A university marine-robotics group needs a small tethered underwater ROV with a camera and thrusters. It will use the vehicle for its own experiments, for teaching, and for looking at piles and tank walls in fresh and sea water. One person lowers it by hand and steers it from the deck. It must go ahead, sideways, up and down, and turn on the spot, while the picture stays nearly level. The group builds and repairs its vehicles itself. Users want to see the electronics without opening the hull, and to reach them without taking the vehicle apart. Between dives it stands on a hard deck. This is a middle-priced tool: cost matters, but a flooded hull costs more than a better seal.

The camera boards, chargers, tethers and transport cases are already in stock. The tether carries signals only.

| Item | Target or limit |
|---|---|
| Volume | 30 a year |
| Depth | 50 m |
| Running time | 0.9 h at 70 W mean draw |
| Charger | lithium-ion, 14.4 V nominal |
| Speed ahead | 1 m/s |
| Tilt under way | 10° at most |
| Mass, ready to dive | 8 kg at most |
| Case, inside | 550 × 400 × 300 mm |
| Added instruments | 0.35 kg, weighed in water |
| Knock on a thruster | 100 N, propeller stays free |
| Haul on the tether | 150 N |
| Water and air | 0 to 40 °C |
| Battery change | ten screws at most |
| Lost link | thrust off within 2 s, vehicle rises |
| Camera board | 32 mm square, holes at 28 mm, M12 lens |
| Tether | 6 mm, one pair, 50 m |

# The design

**What the water asks**

At 50 m the hull sees 0.5 MPa. Ahead at 1 m/s, about 0.037 m² of frontal area at a drag coefficient of 1 gives 500 × 0.037 = 19 N. The streaming tether adds about 9 N (0.94 m² of skin × 500 × 0.02). So I need about 28 N ahead. Energy is 70 W × 0.9 h = 63 Wh, and a 14.4 V, 5 Ah pack holds 72 Wh.

**Layout choices**

| Choice | Taken | Alternative, and why it loses |
|---|---|---|
| Hull | two clear tubes, 112 mm long, on a middle ring | One 276 mm tube buckles at about 1 MPa, against 2.5 MPa for each short one. With no ring, its connectors would sit on a cover that opens for service |
| Level thrusters | four, at 30° to the keel line | At 45° they give 40 N ahead, not 48 N, and the tether's drag lies ahead |
| Floats | low, as feet | High floats right the vehicle better, but would hang on the ring caps that lift off to open the hull, and feet would be extra |
| Frame | ABS | In aluminium the two side rails alone would weigh about 0.25 kg in water, against under 0.01 kg, all at hull height |
| Motors | flooded | A dry motor needs a rotating seal against 0.5 MPa on every shaft |

The level four also push sideways, with 4 × 14 × sin 30° = 28 N at rest, and turn the vehicle on the spot. Two upright thrusters amidships give heave and roll. Nothing drives pitch, so ballast must set it.

**A hull sized by its battery**

The 44 mm square pack lies 14.5 mm below the axis, with the control board above it. Its rounded corners reach 38.8 mm from the axis, so it passes an 80 mm mouth. The tubes are 105 mm outside with a 4 mm wall, bored to 99 mm at the ends. Two 3 mm O-rings at each end sit in 2.4 mm of room, a squeeze of 20%.

The middle ring carries eight sockets: six thrusters, tether and charging. Two 21 mm washers at 24 mm pitch take 45 mm, which fits its 52 mm length.

Each end ring is two caps and two sides. With the top cap off, the aluminium end flange and its tube slide out while the frame stays together.

**Keeping it upright**

Each float is 60 mm across and 335 mm long with its caps. It displaces 0.95 kg and weighs 0.60 kg. Its 8 mm wall is meant for deck knocks, which a drop test must prove, and keeps weight low. Four steel plates, 0.23 kg each, hang about 98 mm under the axis. I estimate the weight at 7.7 mm under the buoyancy: 6.8 × 9.81 × 0.0077 = 0.51 N m of righting moment at most. That is little, and it limits how the vehicle may be driven. The control board still ramps speed at 0.3 m/s² and turns with a fifth of rated thrust, which tilts the vehicle 11°; it must come down to 0.2 m/s² and an eighth, for about 7°.

The tether pulls on the thrust line 0.25 m behind the centre. When it streams, its 9 N add 2.2 N m per radian.

**Six thrusters**

| Per thruster | Needed | Available |
|---|---|---|
| Thrust ahead | 28 / (4 × cos 30°) = 8.1 N | 14 N rated, 20 N peak, both at rest |
| Torque | 0.15 N m at 14 N | 5.5 A × 27 mN m/A = 0.15 N m; 0.22 N m at 8 A |
| Bush flange | 20 N peak | 37 mm² under the shaft collar, 0.54 MPa |

The drive is direct; a reducer would add wear under water. Three propellers are left-handed, so shaft reactions cancel going ahead, sideways and down.

The 57 mm propeller runs in a 60 mm throat. Each duct plugs in by an oblong peg. A knock at the far rim acts 71.5 mm from the peg's root: 7.2 N m on about 810 mm³, about 9 MPa. The 17 mm key leaves 8.5 mm of rail above and below it; the 23 mm accessory sockets leave 5.5 mm.

**Materials and processes at 30 a year**

| Pieces | Material | Process |
|---|---|---|
| Rings, side rails, adapter blocks | ABS | milled; middle ring turned first |
| Ducts, propellers, motor caps, brackets, saddles, trays, camera frame, ballast rail, tow bridle and grip cap | PA12 | nylon powder printing |
| Hull and float tubes | acrylic | cast tube, faced and bored |
| End flanges, rear cover, motor bases, rotor hubs | aluminium 6061-T6 | turned, drilled, anodised |
| Dome retainer | aluminium 6061-T6 | laser-cut, anodised |
| Heat sink | aluminium 6061-T6 | milled |
| Float caps | acetal | turned |
| Shafts | stainless 316 | turned, knurled |
| Ballast and keel plates | stainless 316 | laser-cut |
| Power and control boards | FR4 | etched and placed |
| Deck stand | softwood | sawn and oiled |

Even 180 ducts a year would not repay a mould with so many side features. Printing forms struts, pod and peg in one piece. The milled parts keep their features on a few faces; the rails and ring sides get their end holes in jigs.

Bought: dome, motor kits, bushes, speed controllers, battery, computer, modem, sensors, underwater connectors, seals and screws.

**Cables and heat**

Thruster cables arch from the middle ring to the motor caps. The tether hangs slack from its plug to a rubber sleeve in the tow bridle, so the plug takes no pull. Six speed controllers stand on a heat sink that presses on the rear cover through a soft pad. The pack has no cooling of its own, so the control board eases thrust before the cells reach 60 °C.

**Assembly and service**

Motors go into ducts first. The middle ring gets its sockets, then rails, ring sides, brackets and bottom caps. Thrusters are locked before the floats lie under them. Saddles, keel and floats follow. The trays are screwed to the middle ring, then tubes, flanges and top caps close the hull. Phase plugs, rear cover, battery, camera and dome come next, and the tow bridle last. At the stern the bridle must come off before the hull opens.

**Check against the brief**

| Target | Verdict |
|---|---|
| 30 a year | met: no dedicated moulds |
| 50 m | to be tested. The rear cover's 3 mm floor is the tightest: 111 MPa with a free edge, doubled at a hole, against about 240 MPa yield |
| 0.9 h at 70 W | to be tested; uses 63 of 72 Wh |
| Charger | met: 14.4 V pack |
| 1 m/s | to be tested; thrust falls with speed |
| Tilt 10° | missed. About 7° at 1 m/s with the tether streaming, but 11° in turns and speed-up until the control board is reset for 7°. On a slack tether the drag, about 18 mm under the thrust, tilts it 10° at 0.5 m/s and about 40° at 1 m/s, and speed-up tilts it the same way. The limit there is therefore 0.4 m/s, reached at 0.1 m/s²: (19 × 0.4² × 0.018 + 0.033) / 0.51 = 0.17, or 10°. The corner brackets must carry the level thrusters at least 18 mm lower, in line with the drag; room beside the floats has to be worked out, and the drag's height measured under tow, since an error of 5 mm still gives 19 N × 0.005 m = 0.1 N m, or 11° |
| 8 kg | met: 6.8 kg, or 6.9 kg with four more trim plates for the sea |
| Case | met: about 470 × 345 × 250 mm over tether guard and cable loops |
| Instruments 0.35 kg | met in part: they replace two keel plates, 0.41 kg in water, but must hang on the keel, where only 14 mm is left above the deck. For taller ones a loose stand, not drawn in the model, comes with the vehicle and stays on deck: two beams, 250 × 50 mm and 75 mm high, lie across under the saddles, with hollows 5 mm deep and 60 mm wide for the floats and the heads of their ties. That leaves 14 + 70 = 84 mm; how far their own drag tilts the vehicle must still be checked |
| Knock 100 N | to be tested; I estimate that 1.2 of the 1.5 mm blade gap closes |
| Haul 150 N | to be tested: pulled straight aft, the bridle's legs see 0.6 MPa, but a pull at an angle also bends them, and the sleeve holds the tether by friction |
| 0 to 40 °C | to be tested; warm water shortens full thrust, and cold cuts the pack's 72 Wh, so the run must be timed at 0 °C too |
| Sea water | to be tested: stainless shafts and screws sit in anodised aluminium, so rinse after each dive |
| Battery change | met: eight screws |
| Lost link | missed in warm fresh water, to be tested elsewhere: thrust stops after 1 s, and spare lift is only about 40 g. Fresh water at 40 °C is 0.8% lighter, which takes 6.8 kg × 0.008 = 54 g, so there it may sink. One trim plate must come off each end, 29 g each in water, with shorter screws at the stern |
| Camera and tether | met: 32 mm seat with holes at 28 mm; 6 mm sleeve and a two-wire modem |
| Contents visible | met in part: about 60 mm of each tube is clear between the black spigot and the end ring, so a third of the power board, most of the computer and modem, and the speed controllers are hidden. Is that enough for the group, or should the tubes grow, at a lower buckling pressure? |
| Hull opens in its frame | met: four screws free the top cap at the bow, eight the cap and bridle at the stern |
| Middle price | not costed; pieces and work must be priced before release |

**Open points**

Not yet in the model that follows:

- Lower thrusters: these hold up its release.
- Gentler control: the ramp and turns above, and the slack-tether limit.
- Lighter trim for warm fresh water.
- Longer tubes, and a longer frame with them, if the group wants to see more: its answer must come before release.

design.py (build123d, millimetres) builds the pieces and their assembly, and ends with product, the parts list, where each made piece names the folder of its shop programs. Its other words: bodies: what moves as one, the first standing still; joins: how the copies of a body hold; joints: a tree, each at 0 in the pose drawn; holds_by: the pair that keeps a setting, or hand, or load; cables: drawn only; order: each copy with the way it comes from, and how far; show: about six seconds of the product at work; yearly: how many are made in a year; spec: the ratings, loads, sizes and flows of such a product; drives: what moves each axis. Part 1 of 3:

FILE: design.py
"""Six-thruster observation ROV: a clear hull in three octagonal rings, rails, floats and keel plugged on by pegs."""

import math

from build123d import *


UP = (Align.CENTER, Align.CENTER, Align.MIN)
DOWN = (Align.CENTER, Align.CENTER, Align.MAX)

# Screws
M3, M3_CLEAR, M3_PILOT = 3, 3.4, 2.4
M4, M4_CLEAR = 4, 4.5
BOARD_SCREW, BOARD_HOLE, BOARD_PILOT = 2.2, 2.7, 1.7
SCREW_L = 12
M3_INSERT_D, M3_INSERT_L, M3_INSERT_HOLE = 4, 6, 9  # heat-set inserts, where a screw of the frame is undone in service

# Rings
FLAT = 65  # axis to a ring's flat
FRAME_L, RING_L, MID_L = 290, 35, 52
RING_AT = (FRAME_L - RING_L) / 2
CORNER_R, EDGE_R = 3, 1.5
RING_BORE, LIP_D, LIP_L = 110, 107.4, 2  # the top cap's lip keeps the end flange in; the bottom cap is turned lip inward
SIDE_BORE, SIDE_RISE = 110.6, 0.7  # a side's bore runs on from the bottom cap's and opens upward, so that the U never grips the flange
SEAM, SLIT = 24.2, 0.2  # the lower seams are shut; the screws draw the upper ones shut too, and so spring the top cap onto the flange
CLAMP_X, CLAMP_Z, CLAMP_SEAT, CLAMP_WELL = 59, 11, 4, 7.2
LIMITER_D, LIMITER_HOLE, LIMITER_BORE, LIMITER_HEAD = 4.5, 4.45, 3.3, (7, 1)  # a headed sleeve under each screw lands on the insert, so the key's torque ends on steel
DOWEL_D, DOWEL_L, DOWEL_Z, DOWEL_PRESS, DOWEL_SLIP, DOWEL_IN, DOWEL_ROOM = 3, 8, 5, 2.95, 3.1, 4.5, 4.2
CAP_DOWELS = [(CLAMP_X, DOWEL_Z), (CLAMP_X, -DOWEL_Z), (-CLAMP_X, DOWEL_Z)]  # no hole in the fourth place, so a top cap seats only lip outward
DIMPLE_D, DIMPLE_DEPTH, DIMPLE_R = 9, 3, 61
TAP_ACROSS, TAP_ALONG, TAP_DEPTH = 18, 12, 5

# Peg and socket: every fitting plugs in and is locked by a cross screw
SOCKET_D, PEG_D, PEG_L, LEAD_IN = 23, 22.7, 9.5, 0.5
LOCK_R, LOCK_BORE, LOCK_DEPTH = 59.5, 6, 2.5
MID_SOCKET_DEPTH = 9
# What carries a thruster is keyed: an oblong peg, 0.2 under its socket, takes the twist and leaves thick webs for the screws
KEY_L, KEY_W, KEY_R, KEY_PLAY, KEY_DEPTH, PEG_LEAD = 19, 17, 3.5, 0.2, 12, 1

# Rails, adapters and corner brackets
RAIL_H, RAIL_T, RAIL_CORNER = 34, 12, 1
RAIL_FACE = FLAT + RAIL_T
RAIL_KEYS, RAIL_SOCKETS = [-RING_AT, 0, RING_AT], [-RING_AT / 2, RING_AT / 2]
RAIL_LOCK_BORE, RAIL_LOCK_DEPTH = 6.5, 3.2
POCKET_L, POCKET_W, POCKET_R, POCKET_Y, POCKET_FLOOR = 33, 10, 3.5, 7, 4
POCKETS = [(k * RING_AT / 4, s * POCKET_Y) for k in (-3, -1, 1, 3) for s in (-1, 1)]
RAIL_SCREW_X, RAIL_TAP = RING_AT / 4 - (POCKET_L - POCKET_W) / 2, 9
TOE_IN = 30
BRACKET_H, BRACKET_SEAT, BRACKET_FRONT, BRACKET_BACK, BRACKET_WEB, BRACKET_LOCK_DEPTH = 32, (17.5, 1), 21, 16, 12, 2

# Tow bridle: x across, y aft from the rails' ends, z up from the thrust line
BRIDLE_X, BRIDLE_T, BRIDLE_H, BRIDLE_FOOT, BRIDLE_SCREW_Z = FLAT + RAIL_T / 2, 9, 16, 6, 12
GRIP_AT, GRIP_L, GRIP_W, GRIP_H, GRIP_CHEEK, GRIP_PLAY, GRIP_BORE, GRIP_SEAT = 93, 26, 25, 10, 7, 0.6, 8.2, 6
GRIP_SCREWS = (16, 15)  # pitches across and along
SLEEVE_D, SLEEVE_FLANGE, SLEEVE_TAIL = 9, (13, 3), 24  # the shut grip squeezes its wall by a quarter

# Hull
HULL_D, HULL_BORE, HULL_SEAT = 105, 97, 99  # the seats for the O-rings are bored 1 a side out of the cast tube, and polished
SPIGOT_D, SPIGOT_L, GROOVE_D, GROOVE_W, GROOVES = 98.8, 24, 94.2, 4, (8, 16)  # glands for O-rings 94 x 3
SEAL_LEAD, SEAL_LEAD_L = 0.7, 2
TUBE_LEAD, TUBE_LEAD_L, SEAT_RUN_OUT = 0.8, 2, 2
MID_BORE, RECESS_D, RECESS_L = 80, 104, 45
RELIEF_D, RELIEF_L = 86, 72  # the spigots are thinned behind the trays' screws, for lift at the hull's height
FACE_PROUD, LIP_PLAY = 1, 0.6  # a ring lies within 0.5 of its place: dome and cover seat on the flange alone, and the lip always drops behind its collar
FACE_AT, NOSE_L = FRAME_L / 2 + FACE_PROUD, FACE_PROUD + LIP_L + LIP_PLAY
FLANGE_T, NOSE_D, FLANGE_BORE, FLANGE_MOUTH, MOUTH_L = 8, 107, 91, 80, 4
FLANGE_D, BORE_LEAD = 109.94, 1.5  # it slides in the ring while the top cap is off
FACE_GROOVE, FACE_GROOVE_W, FACE_GROOVE_DEPTH = 84, 2.8, 1.55  # gland for O-ring 84 x 2
HULL_L = FACE_AT - FLANGE_T - MID_L / 2
BOLT_R, BOLTS = 51, 6
DOME_R, DOME_RISE = 40.5, 8
DOME_T, DOME_WALL, NOTCH_W = 5, 3, 5.4
RETAINER_D, RETAINER_BORE, RETAINER_T = 110, 82.5, 4
EAR_AT, EAR_SPREAD, EAR_R, EAR_D, EAR_HOLE = 120, 8, 57.5, 8, 3
COVER_T, COVER_L, COVER_WALL, COVER_FLOOR, COVER_EDGE = 4, 36, 2, 3, 1.5  # a cup: it houses the speed controllers and gives their heat to the water
COVER_BREAK = 0.5  # on both edges of the rim, which the hand grips, and on the mouth, which the leads pass
COVER_PORTS = [(13.5, 24.5), (0, 4), (-13.5, 24.5)]  # depth sensor, relief valve, main switch
PORT_D, PORT_HOLE, PORT_SHANK, PORT_HEX, PORT_NUT = 10, 10.1, 14, 16, 8  # bulkhead fittings M10 x 1
PORT_WASHER, PORT_HEAD, KNOB_D, KNOB_L = 17.5, 7, 16, 9

# Connectors on the middle ring
PORT_PITCH, SOCKET_THREAD, PLUG_THREAD = 24, 14, 16  # M14 x 1 and M16 x 1
SOCKET_TAIL, SOCKET_SHANK, HEX_TOP, SOCKET_NOSE, PLUG_END, BOOT_L = 21, 17, 10, 16, 38, 16
SOCKET_FLATS, CUT_OUT_D, CUT_OUT_FLATS, CUT_OUT_R = 12.5, 14.3, 12.7, 2.5  # two flats key each socket in its panel cut-out against the plug's coupling nut
PORT_WALL, SPOT_D, SPOT_DEPTH = 12, 20.5, 7  # spot faces inside the ring
RING_NUT_D, RING_NUT_H, RING_NUT_SLOT = 19, 3.5, (1.2, 2.5)  # turned to 2 N m through the bore, by a face key on a ratchet
CABLE_D = 6

# Thruster: z along the shaft toward the cap, 0 at the peg
PAD, NECK_D = 38, 26
DUCT_EXIT, DUCT_INLET, DUCT_BORE, DUCT_D = -27, 15, 61.6, 67
THROAT_D, THROAT_END = 60, -23  # the wall is thickest round the blades: a knock of 100 N takes 1.2 of their 1.5 of clearance
POD_D, POD_FOOT, POD_TOP, STRUT_T, STRUT_FOOT = 37, 3, 23, 3, -7
ARM_T = 11  # the strut at the neck carries the motor and takes knocks
CAP_RIM, CAP_DOME_D, CAP_H, CAP_WALL, CAP_SCREW_R, CAP_SEAT, CAP_BLEND = 5.5, 28, 17, 2, 14.5, 3, 1.8
CABLE_R, CABLE_HOLE, CABLE_LIP_R, CABLE_LIP_H = 11, 6.5, 6, 9.5
PROP_D, HUB_D, HUB_FACE, HUB_TOP, HUB_END, HUB_EYE, PROP_SCREW_R = 57, 36, -35, 2, 4, 10.5, 10.5
BLADES, BLADE_FROM, BLADE_TO, BLADE_TWIST, BLADE_SKEW = 6, -24, -9, 44, 20
BASE_D, BASE_T, BASE_TOP, TUBE_D, TUBE_END, SHOULDER_D = 32, 5, 12, 7.96, -21, 10
MOTOR_SCREW_R, MOTOR_SCREW_AT = 11, 45
STATOR_D, STACK, TEETH, MAGNETS, AIR_GAP = 22.4, 16, 9, 12, 0.4
CAN_D, CAN_BORE, CAN_TOP, CAN_END = 29, 27, 1, -27
SHAFT_D, SHAFT_L, SHAFT_SEAT, BUSH_D, BUSH_L, BUSH_FLANGE, END_PLAY = 4, 52, 3.98, 5.5, 6, 0.75, 0.15
SHAFT_CHAMFER, KNURL = 0.4, (1.5, 8)  # the straight knurl holds the shaft in the hub, and retaining compound keeps the water out of it
ROTOR_TOP, ROTOR_FACE = TUBE_END - BUSH_FLANGE - END_PLAY, HUB_FACE + HUB_END
SHAFT_END = ROTOR_FACE - 1
DRAIN_D, DRAIN_R, DRAIN_AT, DRAIN_WAY = 5, 8.5, (60, 120, 240, 300), (23, 14, 2)  # water comes in at the propeller's eye, cools the stator, and drains out again on deck
COLLAR_D, COLLAR_L, COLLAR_AT = 8, 5, BASE_TOP + BUSH_FLANGE + END_PLAY
TERMINAL_TOP = 6

# Floats
FLOAT_R, FLOAT_D, FLOAT_BORE, FLOAT_L, FLOAT_FRONT = 113.5, 60, 44, 325, -167  # they are the feet too: the wall of 8 takes the knocks, and its weight lies low
FLOAT_CAP_T, FLOAT_PLUG_L = 5, 15
FLOAT_SEAT, FLOAT_PLUG_D = 54.5, 54.3
FLOAT_GROOVE_D, FLOAT_GROOVE_W, FLOAT_GROOVES = 50.5, 3.4, (3.2, 9.2)  # glands for O-rings 50 x 2.5
SADDLE_W, SADDLE_H, SADDLE_L = 61, 24, 40
CRADLE = FLOAT_R - RAIL_FACE
TIE_W, TIE_T, BRIDGE, BRIDGE_R = 4.8, 1.3, (6, 20), 2
TIES = (4, -8, -18)

# Keel
KEEL_W, KEEL_T = 36, 13
PLATE_L, PLATE_W, PLATE_T, PLATE_HOLES = 70, 24, 2.5, 44
STACK_AT, STERN_SEAT = 110, 23  # the stern's stack hangs lower, on a boss
STACKS = [(-STACK_AT, KEEL_T, 6), (STACK_AT, STERN_SEAT, 4)]  # place, seat and number of the trim plates at bow and stern
SLAB_L, SLAB_W, SLAB_CORNER, SLAB_AT, SLABS = 118, 100, 8, -3, 4  # wide plates under the floats' lift keep it upright
SLAB_HOLES, BELLY = (-40, 0, 40), 27.5  # the plates stay 9 above the feet, their screws 7
INSERT_D, INSERT_L, BALLAST_SCREW_L, STACK_HOLE, SLAB_HOLE = 5, 6, 25, 16, 22  # the screws clamp 4 to 8 trim plates, or 2 to 6 keel plates

# Trays: x across, y up, z outward from the spigot's end
TRAY_AT = MID_L / 2 + SPIGOT_L
TRAY_R, TRAY_TOP, TRAY_T, DECK_T, BOSS_D, BOSS_H = 47, 25, 4, 3, 5.5, 4
TRAY_SCREW_R, TRAY_SCREW_AT, TRAY_TAP = 43.5, (25, 155, 205, 335), 10
TRAY_FOOT_R = FLANGE_BORE / 2 - 0.4  # each tray's free end stands in the end flange
PCB_T, BOARD_CORNER = 1.6, 2
BATTERY_W, BATTERY_L, BAY_Y, BAY_PLAY, BAY_WALL = 44, 88, -14.5, 1, 1.8  # four cells 21700, with the protection board and socket on their end
BAY_W = BATTERY_W + BAY_PLAY
BAY_WINDOW, BAY_WINDOWS = (28, 18), (22, 56)
FRONT_DECK, FRONT_DECK_W, WALL_AT, WALL_T = BAY_Y + BAY_W / 2 + DECK_T, 66, 77, 2.5
STOP_SIZE, FOAM_SIZE, FOAM_Y = (30, 6, 5), (30, 10, 4), 0  # the camera frame's stop presses the battery into a foam pad 6 thick
BATTERY_END = WALL_AT + WALL_T - STOP_SIZE[2] - BATTERY_L
BAY_END = BATTERY_END - FOAM_SIZE[2]
CONTROL_SIZE, CONTROL_HOLES, CONTROL_AT = (64, 50), (56, 42), 32
IMU_SIZE, IMU_AT, MAST_TOP, MAST_W, MAST_L = (20, 14, 4), 82, 37, 26, 8  # the compass stands as far from the cells and the motor leads as the hull allows
REAR_DECK, REAR_DECK_W, SHELF_W, SHELF_END = -16, 66, 62, -28
BAR_W, BAR_L, BAR_T, BAR_FOOT_X, BAR_FOOT_H, RIB_X, RIB_H = 71, 10, 6, 25, 8, 21, 15  # a driver of 7 passes the bar's ends and over its feet to the lower tray screws
POWER_SIZE, POWER_HOLES, POWER_AT = (62, 72), (54, 64), 10
COMPUTER_SIZE, COMPUTER_HOLES, COMPUTER_AT = (40, 40), (34, 34), (-15.5, 68)
MODEM_SIZE, MODEM_HOLES, MODEM_AT = (29, 40), (23, 34), (21, 68)
BOARD_GAP = 2  # the heat sink's fins butt on the tray's end, this far behind the boards
DECK_END = COMPUTER_AT[1] + COMPUTER_SIZE[1] / 2 + BOARD_GAP
ESC_SIZE, ESC_AT = (5, 28, 14), 15
PHASE_SIZE, PHASE_NOSE, PHASE_AT, PHASE_SOCKET, PHASE_GRIP = (5, 12, 8), (3.4, 10, 5), 2, 7, 0.04
FINS, FIN_T, FIN_ROOT, SINK_T, SINK_SCREW_X, PAD_T = (-16, 0, 16), 2, 3.5, 3, 16, 2.4  # the thermal pad is 3 thick before the cover squeezes it
SINK_W, SINK_L = 2 * (FINS[-1] + ESC_SIZE[0]) + FIN_T, FACE_AT + COVER_L - COVER_FLOOR - PAD_T - TRAY_AT - DECK_END
ESC_X = [x + s * (FIN_T + ESC_SIZE[0]) / 2 for x in FINS for s in (-1, 1)]
PROBE_AT, SUMP_PROBE_AT, PROBE_SIZE = (0, -43.5), (0, -48), (12, 5, 4)  # one in each tube's bilge, and one in the middle ring's recess
CAMERA, CAMERA_HOLES, CAMERA_SEAT, CAMERA_SOCKET, CAMERA_PLUG_Y = 32, 28, 7, 5, 13
FRAME_W, FRAME_T, FRAME_LUG, LUG_W, LUG_T = 42, 10, 27.5, 8, 3.5
LUG_INSERT_D, LUG_INSERT_L, LUG_BOSS_L = 4, 4, 8

# Connectors on the two boards, in each board's own x, y
CONTROL_PLUGS = {"link": (27.5, -7), "supply": (27.5, 7), "imu": (-14, -20.5), "debug": (-27.5, -7)}
CONTROL_LEAK = [(-27.5, 7), (4, -20.5), (14, -20.5)]
CONTROL_ESC = [(x, 20) for x in (-20, -12, -4, 4, 12, 20)]
POWER_PLUGS = {"battery": (-14, 30), "switch": (20.4, 31), "charge": (14.5, 30.7), "control": (26, -22), "computer": (26, 21), "modem": (-26, 17.2)}
POWER_ESC = [(x, -8) for x in (-27, -18, -9, 9, 18, 27)]

AXIS_Z = (FLOAT_R * math.sqrt(0.5)) + FLOAT_D / 2 + TIE_T  # it stands on the floats' ties


def polar(r, angle):
    return r * math.cos(math.radians(angle)), r * math.sin(math.radians(angle))


def grid(size):
    return [(i * size[0] / 2, j * size[1] / 2) for i in (-1, 1) for j in (-1, 1)]


def flat_plane(angle, r=FLAT):
    """A ring's flat: z outward, x along the hull."""
    return Plane((*polar(r, angle), 0), x_dir=(0, 0, 1), z_dir=(*polar(1, angle), 0))


def turned(outline):
    """A solid of revolution about z from (r, z) corners."""
    with BuildPart() as solid:
        with BuildSketch(Plane.XZ):
            Polygon(*outline, align=None)
        revolve(axis=Axis.Z)
    return solid.part


def octagon(length):
    with BuildPart() as block:
        with BuildSketch() as outline:
            RegularPolygon(FLAT, 8, major_radius=False, rotation=22.5)
            fillet(outline.vertices(), CORNER_R)
        extrude(amount=length / 2, both=True)
        fillet(block.faces().filter_by(Plane.XY).edges(), EDGE_R)
    return block.part


def socket(depth):
    """The room of a peg socket under z = 0, with its lead-in."""
    r = SOCKET_D / 2
    return turned([(0, -depth), (r, -depth), (r, -LEAD_IN), (r + LEAD_IN, 0), (0, 0)])


def peg(length):
    r = PEG_D / 2
    return turned([(0, 0), (0, -length), (r - PEG_LEAD, -length), (r, PEG_LEAD - length), (r, 0)])


def key_socket():
    """The room of a keyed socket under z = 0, long along x, with its lead-in."""
    with BuildPart() as room:
        with BuildSketch():
            RectangleRounded(KEY_L, KEY_W, KEY_R)
        extrude(amount=-KEY_DEPTH)
        with BuildSketch(Plane.XY.offset(-LEAD_IN)):
            RectangleRounded(KEY_L, KEY_W, KEY_R)
        extrude(amount=LEAD_IN, taper=-45)
    return room.part


def key_peg(length):
    with BuildPart() as key:
        with BuildSketch():
            RectangleRounded(KEY_L - KEY_PLAY, KEY_W - KEY_PLAY, KEY_R)
        extrude(amount=-length)
        chamfer(key.edges().group_by(Axis.Z)[0], PEG_LEAD)
    return key.part


def cut_out():
    """A hull socket's panel cut-out: a circle with two flats."""
    with BuildSketch(mode=Mode.PRIVATE) as hole:
        Circle(CUT_OUT_D / 2)
        Rectangle(2 * CUT_OUT_D, CUT_OUT_FLATS, mode=Mode.INTERSECT)
        fillet(hole.vertices().filter_by(lambda corner: abs(corner.Y) > 1), CUT_OUT_R)
    return hole.sketch


def lock_hole(length, bore=LOCK_BORE, depth=LOCK_DEPTH):
    """The room of a cross hole along z, counterbored at both ends."""
    r, h = M3_CLEAR / 2, length / 2
    return turned([(0, -h), (bore / 2, -h), (bore / 2, depth - h), (r, depth - h), (r, h - depth), (bore / 2, h - depth), (bore / 2, h), (0, h)])


def spigot(d, length, root, width, grooves):
    """(r, z) of a sealing spigot from its shoulder to its tip."""
    line = [(d / 2, 0)]
    for at in grooves:
        line += [(d / 2, at - width / 2), (root / 2, at - width / 2), (root / 2, at + width / 2), (d / 2, at + width / 2)]
    return line + [(d / 2, length - SEAL_LEAD_L), (d / 2 - SEAL_LEAD, length)]


def tube_mouth(bore, seat, depth):
    """(r, z) from a tube's end inward: lead-in, seat, and its run-out into the raw bore."""
    return [(seat / 2 + TUBE_LEAD, 0), (seat / 2, TUBE_LEAD_L), (seat / 2, depth), (bore / 2, depth + max(SEAT_RUN_OUT, (seat - bore) / 2))]


def tube(d, length, mouth):
    return turned([(d / 2, 0), (d / 2, length), *[(r, length - z) for r, z in mouth], *mouth[::-1]])


# ---------------------------------------------------------------- Frame


def end_ring(bore, rise, lip):
    with BuildPart() as ring:
        add(octagon(RING_L))
        Cylinder(LIP_D / 2, RING_L, mode=Mode.SUBTRACT)
        with Locations((0, rise, -lip)):
            Cylinder(bore / 2, RING_L, mode=Mode.SUBTRACT)
        with Locations(*[flat_plane(a) for a in (45, 90, 135)]):
            add(socket(RAIL_T), mode=Mode.SUBTRACT)
        with Locations(flat_plane(0)):
            add(key_socket(), mode=Mode.SUBTRACT)
        with PolarLocations(LOCK_R, 8):
            add(lock_hole(RING_L), mode=Mode.SUBTRACT)
    return ring.part


def make_ring_cap():
    with BuildPart() as cap:
        add(end_ring(RING_BORE, 0, LIP_L))
        with Locations((0, 0, -RING_L / 2)):  # lead-in for the flange
            Cone(RING_BORE / 2 + LEAD_IN, RING_BORE / 2, LEAD_IN, align=UP, mode=Mode.SUBTRACT)
        split(bisect_by=Plane.XZ.offset(-SEAM), keep=Keep.BOTTOM)
        with Locations(*[(*polar(DIMPLE_R, a), z * RING_L / 2) for a in (67.5, 112.5) for z in (-1, 1)]):
            Cylinder(DIMPLE_D / 2, 2 * DIMPLE_DEPTH, mode=Mode.SUBTRACT)
        with Locations(flat_plane(90, SEAM + CLAMP_SEAT)):
            with GridLocations(2 * CLAMP_Z, 2 * CLAMP_X, 2, 2):
                Cylinder(CLAMP_WELL / 2, SEAM, align=UP, mode=Mode.SUBTRACT)
                Cylinder(LIMITER_HOLE / 2, CLAMP_SEAT, align=DOWN, mode=Mode.SUBTRACT)
        with Locations(flat_plane(90)):
            with GridLocations(TAP_ALONG, 2 * TAP_ACROSS, 3, 2):
                Hole(M3 / 2, TAP_DEPTH)
        with Locations(flat_plane(45), flat_plane(135)):
            with GridLocations(0, 2 * TAP_ACROSS, 1, 2):
                Hole(M3 / 2, TAP_DEPTH)
        with Locations(*[Plane((x, SEAM, z), z_dir=(0, -1, 0)) for x, z in CAP_DOWELS]):
            Hole(DOWEL_SLIP / 2, DOWEL_ROOM)
    return cap.part


def make_ring_side():
    with BuildPart() as side:
        add(end_ring(SIDE_BORE, SIDE_RISE, 0))
        with Locations((FLAT, -SLIT / 2, 0)):
            Box(FLAT, 2 * SEAM - SLIT, 2 * RING_L, mode=Mode.INTERSECT)
        for angle, end in ((90, SEAM - SLIT), (270, SEAM)):
            with Locations(*[Plane((CLAMP_X, *polar(end, angle)[1:], z), z_dir=(*polar(1, angle), 0)) for z in (-CLAMP_Z, CLAMP_Z)]):
                Hole(M3_INSERT_D / 2, M3_INSERT_HOLE)
            with Locations(Plane((CLAMP_X, *polar(end, angle)[1:], DOWEL_Z), z_dir=(*polar(1, angle), 0))):
                Hole(DOWEL_PRESS / 2, DOWEL_IN)
    return side.part


def make_middle_ring():
    half, port_hole = MID_L / 2, cut_out()
    tip = [(r, half + z) for r, z in spigot(SPIGOT_D, SPIGOT_L, GROOVE_D, GROOVE_W, GROOVES)]
    with BuildPart() as ring:
        add(octagon(MID_L))
        add(turned([(0, -TRAY_AT), *[(r, -z) for r, z in tip[::-1]], *tip, (0, TRAY_AT)]))
        Cylinder(MID_BORE / 2, 2 * TRAY_AT, mode=Mode.SUBTRACT)
        Cylinder(RELIEF_D / 2, RELIEF_L, mode=Mode.SUBTRACT)
        Cylinder(RECESS_D / 2, RECESS_L, mode=Mode.SUBTRACT)
        with Locations(flat_plane(90)):
            add(socket(MID_SOCKET_DEPTH), mode=Mode.SUBTRACT)
        with Locations((0, LOCK_R, half)):
            CounterBoreHole(M3_CLEAR / 2, LOCK_BORE / 2, LOCK_DEPTH, half)
        with BuildSketch(flat_plane(45), flat_plane(135)):
            with GridLocations(PORT_PITCH, PORT_PITCH, 2, 2):
                add(port_hole)
        extrude(amount=-PORT_WALL, mode=Mode.SUBTRACT)
        with Locations(flat_plane(45, FLAT - PORT_WALL), flat_plane(135, FLAT - PORT_WALL)):
            with GridLocations(PORT_PITCH, PORT_PITCH, 2, 2):
                Cylinder(SPOT_D / 2, SPOT_DEPTH, align=DOWN, mode=Mode.SUBTRACT)
        with Locations(flat_plane(0), flat_plane(180)):
            with GridLocations(2 * RAIL_SCREW_X, 2 * POCKET_Y, 2, 2):
                Hole(M3 / 2, RAIL_TAP)
        with Locations(Plane.XY.offset(TRAY_AT), Plane.YX.rotated((0, 0, 90)).offset(TRAY_AT)):
            with Locations(*[polar(TRAY_SCREW_R, a) for a in TRAY_SCREW_AT]):
                Hole(M3 / 2, TRAY_TAP)
    return ring.part


RAIL_INSERTS = [Pos(-FRAME_L / 2, s * BRIDLE_SCREW_Z, RAIL_T / 2) * Rot(0, -90, 0) for s in (-1, 1)]  # in the stern end, for the tow bridle


def make_side_rail():
    with BuildPart() as rail:
        with BuildSketch():
            RectangleRounded(FRAME_L, RAIL_H, RAIL_CORNER)
        extrude(amount=RAIL_T)
        with Locations(*[(x, 0, RAIL_T) for x in RAIL_SOCKETS]):
            add(socket(RAIL_T), mode=Mode.SUBTRACT)
        with Locations(*[(x, 0, RAIL_T) for x in RAIL_KEYS]):
            add(key_socket(), mode=Mode.SUBTRACT)
        with BuildSketch(Plane.XY.offset(POCKET_FLOOR)):
            with Locations(*POCKETS):
                RectangleRounded(POCKET_L, POCKET_W, POCKET_R)
        extrude(amount=RAIL_T, mode=Mode.SUBTRACT)
        with GridLocations(2 * RAIL_SCREW_X, 2 * POCKET_Y, 2, 2):
            Hole(M3_CLEAR / 2)
        with Locations(*[Pos(x, 0, RAIL_T / 2) * Rot(90, 0, 0) for x in RAIL_SOCKETS + RAIL_KEYS]):
            add(lock_hole(RAIL_H, RAIL_LOCK_BORE, RAIL_LOCK_DEPTH), mode=Mode.SUBTRACT)
        with Locations(*[Pos(s * FRAME_L / 2, 0, RAIL_T / 2) * Rot(0, s * 90, 0) for s in (-1, 1)]):
            Hole(LOCK_BORE / 2, LOCK_DEPTH)
            with Locations((0, 0, -LOCK_DEPTH)):  # the drill's point is left as the seat
                CounterSinkHole(M3_CLEAR / 2, LOCK_BORE / 2, RING_L / 2, 118)
        with Locations(*RAIL_INSERTS):
            Hole(M3_INSERT_D / 2, M3_INSERT_HOLE)
    return rail.part


def make_adapter_block():
    with BuildPart() as block:
        with BuildSketch():
            RectangleRounded(RING_L, RAIL_H, RAIL_CORNER)
        extrude(amount=RAIL_T)
        with Locations((0, 0, RAIL_T)):
            add(socket(RAIL_T), mode=Mode.SUBTRACT)
        with Locations(Pos(0, 0, RAIL_T / 2) * Rot(0, 90, 0)):
            add(lock_hole(RING_L), mode=Mode.SUBTRACT)
    return block.part


# The bracket's angled face, where the thruster's peg goes in: z outward, x along the shaft
BRACKET_FACE = Plane((*BRACKET_SEAT, 0), x_dir=(*polar(1, 90 - TOE_IN), 0), z_dir=(*polar(1, -TOE_IN), 0))
BRACKET_LOCK = BRACKET_FACE.location * Pos(BRACKET_BACK, 0, -RAIL_T / 2) * Rot(0, 90, 0)


def make_corner_bracket():
    corners = [BRACKET_FACE.from_local_coords(p) for p in ((-BRACKET_FRONT, 0, 0), (BRACKET_BACK, 0, 0), (BRACKET_BACK, 0, -BRACKET_WEB))]
    with BuildPart() as bracket:
        with BuildSketch() as plan:
            Polygon((0, corners[0].Y), *[(c.X, c.Y) for c in corners], (0, RING_L / 2), align=None)
            fillet(plan.vertices(), CORNER_R - 0.5)
        extrude(amount=BRACKET_H / 2, both=True)
        fillet(bracket.faces().filter_by(Plane.XY).edges(), EDGE_R)
        with Locations(Plane.YZ):
            add(key_peg(RAIL_T + PEG_L))
        with Locations(BRACKET_FACE.location * Rot(0, 0, 90)):
            add(key_socket(), mode=Mode.SUBTRACT)
        with Locations(BRACKET_LOCK):
            CounterBoreHole(M3_CLEAR / 2, LOCK_BORE / 2, LOCK_DEPTH, BRACKET_BACK)
        with Locations(BRACKET_FACE.location * Pos(0, 0, -RAIL_T / 2) * Rot(90, 0, 0)):
            add(lock_hole(BRACKET_H, RAIL_LOCK_BORE, BRACKET_LOCK_DEPTH), mode=Mode.SUBTRACT)
        with Locations((-RAIL_T / 2, 0, 0), Pos(LOCK_R - RAIL_FACE, 0, 0) * Rot(90, 0, 0)):
            Cylinder(M3_PILOT / 2, SOCKET_D, mode=Mode.SUBTRACT)
    return bracket.part


BRIDLE_SCREWS = [Pos(x, BRIDLE_FOOT, z) * Rot(-90, 0, 0) for x, z in grid((2 * BRIDLE_X, 2 * BRIDLE_SCREW_Z))]


def grip_bore():
    """The room for the tether's sleeve, along y, half in the bridle and half in its cap."""
    r, h = GRIP_BORE / 2, GRIP_L / 2
    return Rot(90, 0, 0) * turned([(0, -h), (r + LEAD_IN, -h), (r, LEAD_IN - h), (r, h - LEAD_IN), (r + LEAD_IN, h), (0, h)])


def make_tow_bridle():
    """Two straight legs lead the tether's pull past the rear cover into the side rails"""
    cheek = (GRIP_W + GRIP_PLAY) / 2
    with BuildPart() as bridle:
        with BuildSketch():
            for s in (-1, 1):
                start, end = Vector(s * BRIDLE_X, BRIDLE_T / 2 + 1), Vector(s * (cheek + GRIP_CHEEK / 2), GRIP_AT)
                with Locations((start + end) / 2):
                    SlotCenterPoint((0, 0), (end - start) / 2, BRIDLE_T)
        extrude(amount=BRIDLE_H / 2, both=True)
        with BuildSketch(Plane.XZ):
            with GridLocations(2 * BRIDLE_X, 0, 2, 1):
                RectangleRounded(RAIL_T - 1, RAIL_H, CORNER_R)
        extrude(amount=-BRIDLE_FOOT)
        with BuildSketch():
            with Locations((0, GRIP_AT)):
                RectangleRounded(2 * (cheek + GRIP_CHEEK), GRIP_L, CORNER_R)
        extrude(amount=GRIP_H, both=True)
        with Locations((0, GRIP_AT, 0)):
            Box(2 * cheek, 2 * GRIP_L, GRIP_H, align=UP, mode=Mode.SUBTRACT)
            add(grip_bore(), mode=Mode.SUBTRACT)
            with GridLocations(*GRIP_SCREWS, 2, 2):
                CounterBoreHole(M3_CLEAR / 2, M3_INSERT_D / 2, M3_INSERT_L + 1, GRIP_H)
        with Locations(*BRIDLE_SCREWS):
            Hole(M3_CLEAR / 2, BRIDLE_FOOT)
    return bridle.part


def make_grip_cap():
    with BuildPart() as cap:
        with BuildSketch():
            RectangleRounded(GRIP_W, GRIP_L, EDGE_R)
        extrude(amount=GRIP_H)
        add(grip_bore(), mode=Mode.SUBTRACT)
        with Locations(*[(x, y, GRIP_H) for x, y in grid(GRIP_SCREWS)]):
            CounterBoreHole(M3_CLEAR / 2, LOCK_BORE / 2, GRIP_H - GRIP_SEAT)
    return cap.part


# ---------------------------------------------------------------- Hull


def make_hull_tube():
    return tube(HULL_D, HULL_L, tube_mouth(HULL_BORE, HULL_SEAT, SPIGOT_L))


def flange_outline():
    tip = [(r, -FLANGE_T - z) for r, z in spigot(SPIGOT_D, SPIGOT_L, GROOVE_D, GROOVE_W, GROOVES)]
    outside = [(NOSE_D / 2, 0), (NOSE_D / 2, -NOSE_L), (FLANGE_D / 2, -NOSE_L), (FLANGE_D / 2, LEAD_IN - FLANGE_T), (FLANGE_D / 2 - LEAD_IN, -FLANGE_T), *tip]
    end = -FLANGE_T - SPIGOT_L
    return outside + [(FLANGE_BORE / 2 + BORE_LEAD, end), (FLANGE_BORE / 2, end + BORE_LEAD), (FLANGE_BORE / 2, -MOUTH_L), (FLANGE_MOUTH / 2, -MOUTH_L), (FLANGE_MOUTH / 2, 0)]


def make_end_flange():
    with BuildPart() as flange:
        add(turned(flange_outline()))
        with BuildSketch():
            Circle(FACE_GROOVE / 2 + FACE_GROOVE_W)
            Circle(FACE_GROOVE / 2, mode=Mode.SUBTRACT)
        extrude(amount=-FACE_GROOVE_DEPTH, mode=Mode.SUBTRACT)
        with PolarLocations(BOLT_R, BOLTS, 90):
            Hole(M3 / 2, FLANGE_T)
    return flange.part


def dome_body(r, floor, rim):
    """A half ball of radius r on a short skirt, standing on a disc whose top is at floor."""
    with BuildPart() as body:
        with BuildSketch(Plane.XZ):
            with BuildLine():
                Polyline((0, DOME_RISE + r), (0, floor - DOME_T), (rim, floor - DOME_T), (rim, floor), (r, floor), (r, DOME_RISE))
                RadiusArc((r, DOME_RISE), (0, DOME_RISE + r), -r)
            make_face()
        revolve(axis=Axis.Z)
    return body.part


def make_dome():
    with BuildPart() as dome:
        add(dome_body(DOME_R, DOME_T, NOSE_D / 2))
        add(dome_body(DOME_R - DOME_WALL, 0, NOSE_D), mode=Mode.SUBTRACT)
        with BuildSketch():
            with PolarLocations(BOLT_R + NOTCH_W, BOLTS, 90):
                SlotCenterToCenter(2 * NOTCH_W, NOTCH_W)
        extrude(amount=DOME_T, mode=Mode.SUBTRACT)
    return dome.part


def make_dome_retainer():
    with BuildPart() as retainer:
        with BuildSketch() as outline:
            Circle(RETAINER_D / 2)
            with PolarLocations(EAR_R * math.cos(math.radians(EAR_SPREAD)) - EAR_D / 2, 2, EAR_AT):
                RectangleRounded(2 * EAR_D, 2 * EAR_R * math.sin(math.radians(EAR_SPREAD)) + EAR_D, EAR_D / 2)
            Circle(RETAINER_BORE / 2, mode=Mode.SUBTRACT)
            with PolarLocations(BOLT_R, BOLTS, 90):
                Circle(M3_CLEAR / 2, mode=Mode.SUBTRACT)
            with Locations(*[polar(EAR_R, EAR_AT + turn + s * EAR_SPREAD) for turn in (0, 180) for s in (-1, 1)]):
                Circle(EAR_HOLE / 2, mode=Mode.SUBTRACT)
        extrude(amount=RETAINER_T)
    return retainer.part


def make_rear_cover():
    with BuildPart() as cover:
        Cylinder(FLANGE_MOUTH / 2 + COVER_WALL, COVER_L, align=UP)
        fillet(cover.edges().sort_by(Axis.Z)[-1], COVER_EDGE)
        Cylinder(RETAINER_D / 2, COVER_T, align=UP)
        Cylinder(FLANGE_MOUTH / 2, COVER_L - COVER_FLOOR, align=UP, mode=Mode.SUBTRACT)
        rim = cover.edges().filter_by(GeomType.CIRCLE).group_by(SortBy.RADIUS)[-1]
        mouth = cover.faces().sort_by(Axis.Z)[0].inner_wires().edges()
        chamfer(rim + mouth, COVER_BREAK)
        with PolarLocations(BOLT_R, BOLTS, 90):
            Hole(M3_CLEAR / 2)
        with Locations(*COVER_PORTS):
            Hole(PORT_HOLE / 2)
    return cover.part


# ---------------------------------------------------------------- Thruster

MOTOR_SCREWS = [polar(MOTOR_SCREW_R, MOTOR_SCREW_AT + a) for a in (0, 180)]
MOTOR_SCREW_SEAT = BASE_TOP - BASE_T + SCREW_L
CAP_SCREWS = [(0, -CAP_SCREW_R), (0, CAP_SCREW_R)]
PROP_SCREWS = [(-PROP_SCREW_R, 0), (PROP_SCREW_R, 0)]
POD_WAYS = [(-CABLE_R, 0), (CABLE_R, 0)]  # the cable, and the water that floods the cap
DRAINS = [polar(DRAIN_R, a) for a in DRAIN_AT]


def make_duct():
    r, pod = DUCT_BORE / 2, POD_D / 2
    with BuildPart() as duct:
        with BuildSketch(Plane.XZ):
            with BuildLine():
                ThreePointArc((r + 1.2, DUCT_EXIT), (DUCT_D / 2, 0), (r + 2, DUCT_INLET))
                Polyline((r + 2, DUCT_INLET), (0, DUCT_INLET), (0, DUCT_EXIT), (r + 1.2, DUCT_EXIT))
            make_face()
        revolve(axis=Axis.Z)
        with Locations(Plane.YZ.offset(-PAD)):
            Cylinder(NECK_D / 2, PAD, align=UP)
            add(key_peg(KEY_DEPTH - LEAD_IN))
        with BuildSketch(Plane.XZ):  # the water's way, flared at the inlet
            with BuildLine():
                wall = Polyline((r + 0.9, DUCT_INLET), (0, DUCT_INLET), (0, DUCT_EXIT), (r, DUCT_EXIT), (THROAT_D / 2, THROAT_END), (THROAT_D / 2, 0))
                TangentArc(wall @ 1, wall @ 0, tangent=(0, 1))
            make_face()
        revolve(axis=Axis.Z, mode=Mode.SUBTRACT)
        with Locations((0, 0, POD_FOOT)):
            Cylinder(pod, POD_TOP - POD_FOOT, align=UP)
        for turn in range(0, 360, 90):
            with BuildSketch(Plane.XZ.rotated((0, 0, turn))):
                Polygon((pod - 1, POD_FOOT + 2), (r + 1, STRUT_FOOT), (r + 1, POD_FOOT + 5), (pod - 1, DUCT_INLET + 3), align=None)
            extrude(amount=(ARM_T if turn == 180 else STRUT_T) / 2, both=True)
        with Locations((0, 0, BASE_TOP)):
            Cylinder(BASE_D / 2 + 0.15, BASE_TOP - POD_FOOT, align=DOWN, mode=Mode.SUBTRACT)
        with Locations((0, 0, POD_TOP)):
            Hole(COLLAR_D / 2 + 2, POD_TOP)
            with Locations(*POD_WAYS):
                Hole(CABLE_HOLE / 2, POD_TOP)
            with Locations(*MOTOR_SCREWS):
                CounterBoreHole(M3_CLEAR / 2, LOCK_BORE / 2, POD_TOP - MOTOR_SCREW_SEAT, POD_TOP)
            with Locations(*CAP_SCREWS):
                Hole(M3_PILOT / 2, 9)
        with Locations(*[Pos(-PAD - RAIL_T / 2, 0, 0) * Rot(a, 0, 0) for a in (0, 90)]):
            Cylinder(M3_PILOT / 2, SOCKET_D, mode=Mode.SUBTRACT)
    return duct.part


def make_motor_cap():
    r, dome = POD_D / 2 + 0.25, CAP_DOME_D / 2
    with BuildPart() as cap:
        with BuildSketch(Plane.XZ) as profile:
            with Locations((0, CAP_RIM - 1)):
                Ellipse(dome, CAP_H - CAP_RIM + 1)
            Rectangle(r, CAP_H, align=(Align.MIN, Align.MIN), mode=Mode.INTERSECT)
            Rectangle(r, CAP_RIM, align=(Align.MIN, Align.MIN))
            foot, rim = profile.vertices().filter_by_position(Axis.Y, CAP_RIM - 0.01, CAP_RIM + 0.01).sort_by(Axis.X)[-2:]
            fillet(rim, 2.5)
            fillet(profile.vertices().sort_by_distance(foot)[0], CAP_BLEND)
            with Locations((0, CAP_RIM - 1)):
                Ellipse(dome - CAP_WALL - 2, CAP_H - CAP_WALL - CAP_RIM + 1, mode=Mode.SUBTRACT)
        revolve(axis=Axis.Z)
        with BuildSketch(Plane.XY.offset(CAP_SEAT)):  # a lip rises round the outer side of the cable
            with Locations((-CABLE_R, 0)):
                Circle(CABLE_LIP_R + 1)
                Rectangle(CAP_DOME_D, CAP_DOME_D, align=(Align.MIN, Align.CENTER), mode=Mode.SUBTRACT)
        extrude(amount=CABLE_LIP_H - CAP_SEAT, taper=math.degrees(math.atan(1 / (CABLE_LIP_H - CAP_SEAT))))
        with Locations(*[(x, y, CAP_SEAT) for x, y in CAP_SCREWS]):
            Cylinder(3.2, CAP_H, align=UP, mode=Mode.SUBTRACT)
            Hole(M3_CLEAR / 2)
        with Locations((-CABLE_R, 0)):
            Hole(CABLE_HOLE / 2)
        with Locations((0, 0), *[polar(4, a) for a in range(45, 360, 90)]):  # water inlets
            Hole(0.9)
    return cap.part


def propeller(hand):
    """hand: 1 for a right-handed screw, -1 for a left-handed one."""
    root, tip = HUB_D / 2 - 1, PROP_D / 2
    with BuildPart() as blade:
        for along, thick in ((0, 1.5), (0.25, 2.6), (0.5, 3), (0.75, 2.6), (1, 1.5)):
            turn = lambda r, skew, side: polar(r, hand * (along * BLADE_TWIST + skew + side * math.degrees(thick / 2 / r)))
            stations = ((root, 0), ((root + tip) / 2, 0.55 * BLADE_SKEW), (tip, BLADE_SKEW))
            with BuildSketch(Plane.XY.offset(BLADE_FROM + along * (BLADE_TO - BLADE_FROM))):
                with BuildLine():
                    back, face = (ThreePointArc(*[turn(r, skew, side) for r, skew in stations]) for side in (-1, 1))
                    Line(back @ 0, face @ 0)
                    Line(back @ 1, face @ 1)
                make_face()
        loft()
    with BuildPart() as prop:
        add(turned([(0, HUB_FACE), (HUB_D / 2 - 3, HUB_FACE), (HUB_D / 2, HUB_FACE + 3.5), (HUB_D / 2, HUB_TOP), (0, HUB_TOP)]))
        with PolarLocations(0, BLADES, -8):
            add(blade.part)
        with Locations((0, 0, ROTOR_FACE)):
            Cylinder(CAN_D / 2 + 0.15, CAN_END - ROTOR_FACE, align=UP, mode=Mode.SUBTRACT)  # pilot on the rotor hub's rim
        with Locations((0, 0, CAN_END)):
            Cylinder(CAN_D / 2 + 0.5, HUB_TOP - CAN_END, align=UP, mode=Mode.SUBTRACT)
        with BuildSketch(Plane.XY.offset(ROTOR_FACE)):
            SlotOverall(*DRAIN_WAY[:2], rotation=90)
        extrude(amount=-DRAIN_WAY[2], mode=Mode.SUBTRACT)
        Hole(HUB_EYE / 2)
        with Locations(*PROP_SCREWS):
            Hole(M3_CLEAR / 2)
    return prop.part


def make_right_propeller():
    return propeller(1)


def make_left_propeller():
    return propeller(-1)


def base_outline():
    r, under = TUBE_D / 2, BASE_TOP - BASE_T
    return [(r - 0.3, TUBE_END), (r, TUBE_END + 0.3), (r, 0), (SHOULDER_D / 2, 0), (SHOULDER_D / 2, under), (BASE_D / 2, under), (BASE_D / 2, BASE_TOP - 0.5), (BASE_D / 2 - 0.5, BASE_TOP)]


def make_motor_base():
    with BuildPart() as base:
        add(turned([(BUSH_D / 2, TUBE_END), *base_outline(), (BUSH_D / 2, BASE_TOP)]))
        with Locations(*MOTOR_SCREWS):
            Hole(M3 / 2)
        with Locations(*POD_WAYS):
            Hole(CABLE_HOLE / 2)
    return base.part


def rotor_outline():
    r, rim = CAN_BORE / 2 - 0.02, CAN_D / 2
    return [(rim - LEAD_IN, ROTOR_FACE), (rim, ROTOR_FACE + LEAD_IN), (rim, CAN_END), (r, CAN_END), (r, ROTOR_TOP - LEAD_IN), (r - LEAD_IN, ROTOR_TOP)]


def make_rotor_hub():
    with BuildPart() as hub:
        add(turned([(SHAFT_SEAT / 2, ROTOR_FACE), *rotor_outline(), (SHAFT_SEAT / 2, ROTOR_TOP)]))
        with Locations(*PROP_SCREWS):
            Hole(M3 / 2)
        with Locations(*DRAINS):
            Hole(DRAIN_D / 2)
    return hub.part


def make_stator():
    with BuildPart() as stator:
        with BuildSketch():
            Circle(STATOR_D / 2)
            Circle(STATOR_D / 2 - 1, mode=Mode.SUBTRACT)
            with PolarLocations(STATOR_D / 2, TEETH, 180 / TEETH):
                Rectangle(4, 1.6, mode=Mode.SUBTRACT)
            Circle(6)
            with PolarLocations(8, TEETH):
                Rectangle(5, 2)
            Circle(4, mode=Mode.SUBTRACT)
        extrude(amount=-STACK)
        for k in range(TEETH):  # coils
            with BuildSketch(Plane.YZ.rotated((0, 0, k * 360 / TEETH)).offset(6.4)):
                with Locations((0, -STACK / 2)):
                    SlotOverall(STACK + 5, 4.2, rotation=90)
            extrude(amount=3.4)
        with Locations((-9.6, 0, 1.6)):  # potted joint of the three phases
            Box(8, 8, TERMINAL_TOP - 1.6, align=UP)
    return stator.part


def make_magnet_ring():
    with BuildPart() as ring:
        with BuildSketch(Plane.XY.offset(CAN_TOP)):
            Circle(CAN_BORE / 2)
            Circle(STATOR_D / 2 + AIR_GAP, mode=Mode.SUBTRACT)
            with PolarLocations(CAN_BORE / 2, MAGNETS):
                Rectangle(6, 1.2, mode=Mode.SUBTRACT)
        extrude(amount=-STACK - 2 * CAN_TOP)
        add(turned([(CAN_BORE / 2, CAN_END), (CAN_D / 2, CAN_END), (CAN_D / 2, CAN_TOP), (CAN_BORE / 2, CAN_TOP)]))
    return ring.part


def make_shaft():
    with BuildPart() as shaft:
        Cylinder(SHAFT_D / 2, SHAFT_L, align=UP)
        chamfer(shaft.edges().filter_by(GeomType.CIRCLE), SHAFT_CHAMFER)
    return shaft.part


def make_bush():
    r, end = SHAFT_D / 2 + 0.025, BUSH_FLANGE - BUSH_L  # bore E10 once it is pressed in
    return turned([(r, end), (BUSH_D / 2 - 0.3, end), (BUSH_D / 2, end + 0.5), (BUSH_D / 2, 0), (4.75, 0), (4.75, BUSH_FLANGE), (r, BUSH_FLANGE)])


def make_collar():
    with BuildPart() as collar:
        Cylinder(COLLAR_D / 2, COLLAR_L, align=UP)
        Hole(SHAFT_D / 2 + 0.01)
        with Locations(Pos(COLLAR_D / 2, 0, COLLAR_L / 2) * Rot(0, 90, 0)):
            Hole(1.25, COLLAR_D / 2)
    return collar.part


# ---------------------------------------------------------------- Floats and keel


def make_float_tube():
    return tube(FLOAT_D, FLOAT_L, tube_mouth(FLOAT_BORE, FLOAT_SEAT, FLOAT_PLUG_L))


def float_plug():
    return [(r, -z) for r, z in spigot(FLOAT_PLUG_D, FLOAT_PLUG_L, FLOAT_GROOVE_D, FLOAT_GROOVE_W, FLOAT_GROOVES)]


def make_float_cap():
    with BuildPart() as cap:
        add(turned([(0, FLOAT_CAP_T), (FLOAT_D / 2, FLOAT_CAP_T), (FLOAT_D / 2, 0), *float_plug(), (0, -FLOAT_PLUG_L)]))
        fillet(cap.faces().sort_by(Axis.Z)[-1].edges(), EDGE_R)
    return cap.part


def tie_loop(grow):
    """What a taut tie encloses, round the float and the saddle's bridge, grown outward."""
    (x, y), r, small = BRIDGE, FLOAT_D / 2 + grow, BRIDGE_R + grow
    lean = math.degrees(math.atan2(y, x - CRADLE) - math.acos((r - small) / math.hypot(y, x - CRADLE)))
    big, knee = polar(r, lean), polar(small, lean)
    with BuildSketch(mode=Mode.PRIVATE) as loop:
        with BuildLine():
            back = Line((x - small, -y), (x - small, y))
            for s, start in ((1, back @ 1), (-1, back @ 0)):
                bend = TangentArc(start, (x + knee[0], s * (y + knee[1])), tangent=(0, s))
                Line(bend @ 1, (CRADLE + big[0], s * big[1]))
            ThreePointArc((CRADLE + big[0], big[1]), (CRADLE + r, 0), (CRADLE + big[0], -big[1]))
        make_face()
    return loop.sketch


def make_saddle():
    with BuildPart() as saddle:
        with BuildSketch(Plane.XY.offset(RING_L / 2)) as profile:
            Rectangle(SADDLE_H, SADDLE_W, align=(Align.MIN, Align.CENTER))
            fillet(profile.vertices(), EDGE_R)
            with Locations((CRADLE, 0)):
                Circle(FLOAT_D / 2, mode=Mode.SUBTRACT)
        extrude(amount=-SADDLE_L)
        with Locations(Plane.YZ):
            add(peg(RAIL_T + PEG_L))
        with Locations((-RAIL_T / 2, 0, 0), (LOCK_R - RAIL_FACE, 0, 0)):
            Cylinder(M3_PILOT / 2, SOCKET_D, mode=Mode.SUBTRACT)
        with BuildSketch(mode=Mode.PRIVATE) as bridge:
            add(tie_loop(0))
            Rectangle(2 * (SADDLE_H - 7), SADDLE_W, mode=Mode.INTERSECT)
        with BuildSketch(*[Plane.XY.offset(z) for z in TIES]):  # tunnels for the ties, with windows to thread them
            add(tie_loop(TIE_T + 0.7))
            add(bridge.sketch, mode=Mode.SUBTRACT)
            with Locations((1.5, BRIDGE[1] + 2), (1.5, -BRIDGE[1] - 2)):
                Rectangle(3.6, 6)
        extrude(amount=TIE_W / 2 + 0.5, both=True, mode=Mode.SUBTRACT)
    return saddle.part


def make_tie(head_at):
    with BuildPart() as tie:
        with BuildSketch():
            add(tie_loop(TIE_T))
            add(tie_loop(0), mode=Mode.SUBTRACT)
        extrude(amount=TIE_W / 2, both=True)
        with Locations(Pos(CRADLE, 0, 0) * Rot(0, 0, head_at) * Pos(FLOAT_D / 2 + 0.3, 0, 0) * Rot(0, 90, 0)):
            Box(7.9, 8, 6, align=UP)
    return tie.part

# Place along the keel, depth of the seat, plates
BALLAST_SCREWS = [(x + s * PLATE_HOLES / 2, seat, n) for x, seat, n in STACKS for s in (-1, 1)] + [(SLAB_AT + x, BELLY, SLABS) for x in SLAB_HOLES]


def make_ballast_rail():
    with BuildPart() as rail:
        Box(FRAME_L, KEEL_W, KEEL_T, align=UP)
        fillet(rail.edges().filter_by(Axis.X), RAIL_CORNER)
        with BuildSketch(Plane.XY.offset(KEEL_T)):
            with Locations((SLAB_AT, 0)):
                SlotCenterToCenter(SLAB_HOLES[-1] - SLAB_HOLES[0], KEEL_W - 4 * RAIL_CORNER)
        extrude(amount=BELLY - KEEL_T)
        with BuildSketch(Plane.XY.offset(KEEL_T)):
            with Locations((STACK_AT, 0)):
                SlotCenterToCenter(PLATE_HOLES, PLATE_W)
        extrude(amount=STERN_SEAT - KEEL_T)
        with Locations((-RING_AT, 0, 0), (RING_AT, 0, 0)):
            add(peg(PEG_L))
            with Locations(Pos(0, 0, LOCK_R - FLAT) * Rot(0, 90, 0)):
                Cylinder(M3_PILOT / 2, SOCKET_D, mode=Mode.SUBTRACT)
        with Locations(*[Pos(s * FRAME_L / 2, 0, RAIL_T / 2) * Rot(0, s * 90, 0) for s in (-1, 1)]):
            CounterBoreHole(M3_CLEAR / 2, LOCK_BORE / 2, LOCK_DEPTH, 6)
        for level, depth in ((KEEL_T, STACK_HOLE), (STERN_SEAT, STACK_HOLE), (BELLY, SLAB_HOLE)):
            with Locations(*[(x, 0, seat) for x, seat, _ in BALLAST_SCREWS if seat == level]):
                CounterBoreHole(M4_CLEAR / 2, INSERT_D / 2, INSERT_L + 1, depth)
    return rail.part


def make_ballast_plate():
    with BuildPart() as plate:
        with BuildSketch():
            RectangleRounded(PLATE_L, PLATE_W, RAIL_CORNER)
            with GridLocations(PLATE_HOLES, 0, 2, 1):
                Circle(M4_CLEAR / 2, mode=Mode.SUBTRACT)
        extrude(amount=PLATE_T)
    return plate.part


def make_keel_plate():
    with BuildPart() as plate:
        with BuildSketch():
            RectangleRounded(SLAB_L, SLAB_W, SLAB_CORNER)
            with Locations(*[(x, 0) for x in SLAB_HOLES]):
                Circle(M4_CLEAR / 2, mode=Mode.SUBTRACT)
        extrude(amount=PLATE_T)
    return plate.part


# ---------------------------------------------------------------- Inside the hull


def deck_place(height, x, z):
    """A place on a tray's deck: z up, x across, y toward the middle ring."""
    return Pos(x, height, z) * Rot(-90, 0, 0)


CONTROL = deck_place(FRONT_DECK + BOSS_H, 0, CONTROL_AT)
POWER = deck_place(REAR_DECK + BOSS_H, 0, POWER_AT) * Rot(0, 0, 180)
COMPUTER = deck_place(REAR_DECK + BOSS_H, *COMPUTER_AT)
MODEM = deck_place(REAR_DECK + BOSS_H, *MODEM_AT)
SINK = deck_place(REAR_DECK - BAR_T, 0, DECK_END) * Rot(0, 0, 180)
SINK_SCREWS = [(s * SINK_SCREW_X, -BAR_L / 2) for s in (-1, 1)]
FRONT_POSTS = [CONTROL * Pos(x, y) for x, y in grid(CONTROL_HOLES)]
REAR_POSTS = [board * Pos(x, y) for board, holes in ((POWER, POWER_HOLES), (COMPUTER, COMPUTER_HOLES), (MODEM, MODEM_HOLES)) for x, y in grid(holes)]


def tray_yoke(deck):
    """The U that screws to a spigot's end, open above the deck."""
    with BuildPart() as yoke:
        with BuildSketch():
            Circle(TRAY_R)
            Circle(MID_BORE / 2 - 1, mode=Mode.SUBTRACT)
            with Locations((0, deck)):
                Rectangle(2 * TRAY_R, TRAY_R, align=(Align.CENTER, Align.MAX))
            with Locations((0, TRAY_TOP)):
                Rectangle(2 * TRAY_R, TRAY_R, align=(Align.CENTER, Align.MIN), mode=Mode.SUBTRACT)
            Circle(TRAY_R, mode=Mode.INTERSECT)
            with Locations(*[polar(TRAY_SCREW_R, a) for a in TRAY_SCREW_AT]):
                Circle(M3_CLEAR / 2, mode=Mode.SUBTRACT)
        extrude(amount=TRAY_T)
    return yoke.part


def make_front_tray():
    front, outside, corner = WALL_AT + WALL_T, BAY_W + 2 * BAY_WALL, BATTERY_W / 4
    with BuildPart() as tray:
        add(tray_yoke(FRONT_DECK))
        with Locations((0, FRONT_DECK - DECK_T / 2, 0)):
            Box(FRONT_DECK_W, DECK_T, front, align=UP)
        with BuildSketch():  # the battery's bay
            with Locations((0, BAY_Y)):
                RectangleRounded(outside, outside, corner + BAY_WALL)
        extrude(amount=front)
        with Locations((0, FRONT_DECK, 0)):  # its end stop, inside the middle ring
            Box(outside, FRONT_DECK - FOAM_Y + FOAM_SIZE[1] / 2 + 1, WALL_T - BAY_END, align=(Align.CENTER, Align.MAX, Align.MAX))
        with BuildSketch(Plane.XY.offset(WALL_AT)):  # two legs: they carry the camera and stand in the end flange
            with Locations((0, FRONT_DECK)):
                Rectangle(FRONT_DECK_W, 2 * TRAY_R, align=(Align.CENTER, Align.MAX))
            Circle(TRAY_FOOT_R, mode=Mode.INTERSECT)
            Rectangle(BAY_W - corner, 2 * TRAY_R, mode=Mode.SUBTRACT)
        extrude(amount=WALL_T)
        with Locations(*[(s * FRAME_LUG, 0, front) for s in (-1, 1)]):
            Cylinder(LUG_W / 2, LUG_BOSS_L, align=DOWN)
            CounterBoreHole(M3_CLEAR / 2, LUG_INSERT_D / 2, LUG_INSERT_L + 1, LUG_BOSS_L)
        with BuildSketch(Plane.XY.offset(BAY_END)):
            with Locations((0, BAY_Y)):
                RectangleRounded(BAY_W, BAY_W, corner)
        extrude(amount=front - BAY_END, mode=Mode.SUBTRACT)
        for way in ((1, 0, 0), (-1, 0, 0), (0, -1, 0)):  # windows let the cells' heat out
            with BuildSketch(*[Plane((0, BAY_Y, z), x_dir=(0, 0, 1), z_dir=way) for z in BAY_WINDOWS]):
                RectangleRounded(*BAY_WINDOW, CORNER_R)
            extrude(amount=outside / 2 + 0.5, mode=Mode.SUBTRACT)
        with BuildSketch(Plane.XY.offset(front)):  # mast for the inertial sensor; the camera's lead passes through it
            with Locations((0, FRONT_DECK)):
                Rectangle(MAST_W, MAST_TOP - FRONT_DECK, align=(Align.CENTER, Align.MIN))
                Rectangle(MAST_W - 2 * WALL_T, MAST_TOP - FRONT_DECK - WALL_T, align=(Align.CENTER, Align.MIN), mode=Mode.SUBTRACT)
        extrude(amount=-MAST_L)
        with Locations((0, MAST_TOP, front)):
            Box(MAST_W, WALL_T, IMU_AT + IMU_SIZE[1] / 2 - front, align=(Align.CENTER, Align.MAX, Align.MIN))
        with Locations(*FRONT_POSTS):
            Cylinder(BOSS_D / 2, BOSS_H, align=DOWN)
            Hole(BOARD_PILOT / 2, BOSS_H + DECK_T)
    return tray.part


def make_rear_tray():
    bar, under = DECK_END - BAR_L, REAR_DECK - DECK_T
    with BuildPart() as tray:
        add(tray_yoke(REAR_DECK))
        with BuildSketch(deck_place(REAR_DECK, 0, 0)):
            Rectangle(SHELF_W, -SHELF_END, align=(Align.CENTER, Align.MIN))
            Rectangle(REAR_DECK_W, DECK_END, align=(Align.CENTER, Align.MAX))
            with Locations((0, -DECK_END)):
                Rectangle(BAR_W, COMPUTER_SIZE[1] + BOARD_GAP, align=(Align.CENTER, Align.MIN))
            with Locations((0, -POWER_AT + 22), (0, -POWER_AT - 16)):
                RectangleRounded(36, 16, 5, mode=Mode.SUBTRACT)
        extrude(amount=-DECK_T)
        for x in (-RIB_X, RIB_X):  # ribs under the deck
            with BuildSketch(Plane.YZ.offset(x)):
                Polygon((under, SHELF_END), (under, bar), (REAR_DECK - BAR_T, bar), (REAR_DECK - RIB_H, TRAY_T), (REAR_DECK - RIB_H, 0), (under - 1, SHELF_END), align=None)
            extrude(amount=1, both=True)
        with BuildSketch(Plane.XY.offset(bar)):  # cross bar: it carries the heat sink, and its two feet stand in the end flange
            with Locations((0, REAR_DECK - BAR_T)):
                Rectangle(2 * TRAY_R, BAR_FOOT_H, align=(Align.CENTER, Align.MAX))
                Rectangle(2 * BAR_FOOT_X, BAR_FOOT_H, align=(Align.CENTER, Align.MAX), mode=Mode.SUBTRACT)
                Rectangle(BAR_W, BAR_T, align=(Align.CENTER, Align.MIN))
            Circle(TRAY_FOOT_R, mode=Mode.INTERSECT)
        extrude(amount=BAR_L)
        with Locations(*[SINK * Pos(x, y, BAR_T) for x, y in SINK_SCREWS]):
            Hole(M3_PILOT / 2, BAR_T)
        with BuildSketch():  # way for the leak probe's lead
            with Locations((0, under - RIB_H / 2 - 2)):
                SlotOverall(2 * RIB_X - 10, RIB_H)
        extrude(amount=TRAY_T, mode=Mode.SUBTRACT)
        with Locations(*REAR_POSTS):
            Cylinder(BOSS_D / 2, BOSS_H, align=DOWN)
            Hole(BOARD_PILOT / 2, BOSS_H + DECK_T)
    return tray.part


def make_heat_sink():
    """A speed controller is taped to each side of each fin; the end wall presses on the rear cover through a pad. y runs aft from the tray's end."""
    with BuildPart() as sink:
        with Locations((0, -BAR_L, 0)):
            Box(SINK_W, BAR_L + SINK_L, SINK_T, align=(Align.CENTER, Align.MIN, Align.MAX))
        with BuildSketch() as comb:
            with Locations((0, SINK_L)):
                Rectangle(SINK_W, SINK_T, align=(Align.CENTER, Align.MAX))
            with Locations(*[(x, 0) for x in FINS]):
                Rectangle(FIN_T, SINK_L, align=(Align.CENTER, Align.MIN))
            fillet([v for v in comb.vertices() if abs(v.Y - SINK_L + SINK_T) < 0.01 and abs(v.X) < SINK_W / 2 - 0.01], FIN_ROOT)
        extrude(amount=ESC_SIZE[2])
        with Locations(*SINK_SCREWS):
            Hole(M3_CLEAR / 2)
    return sink.part
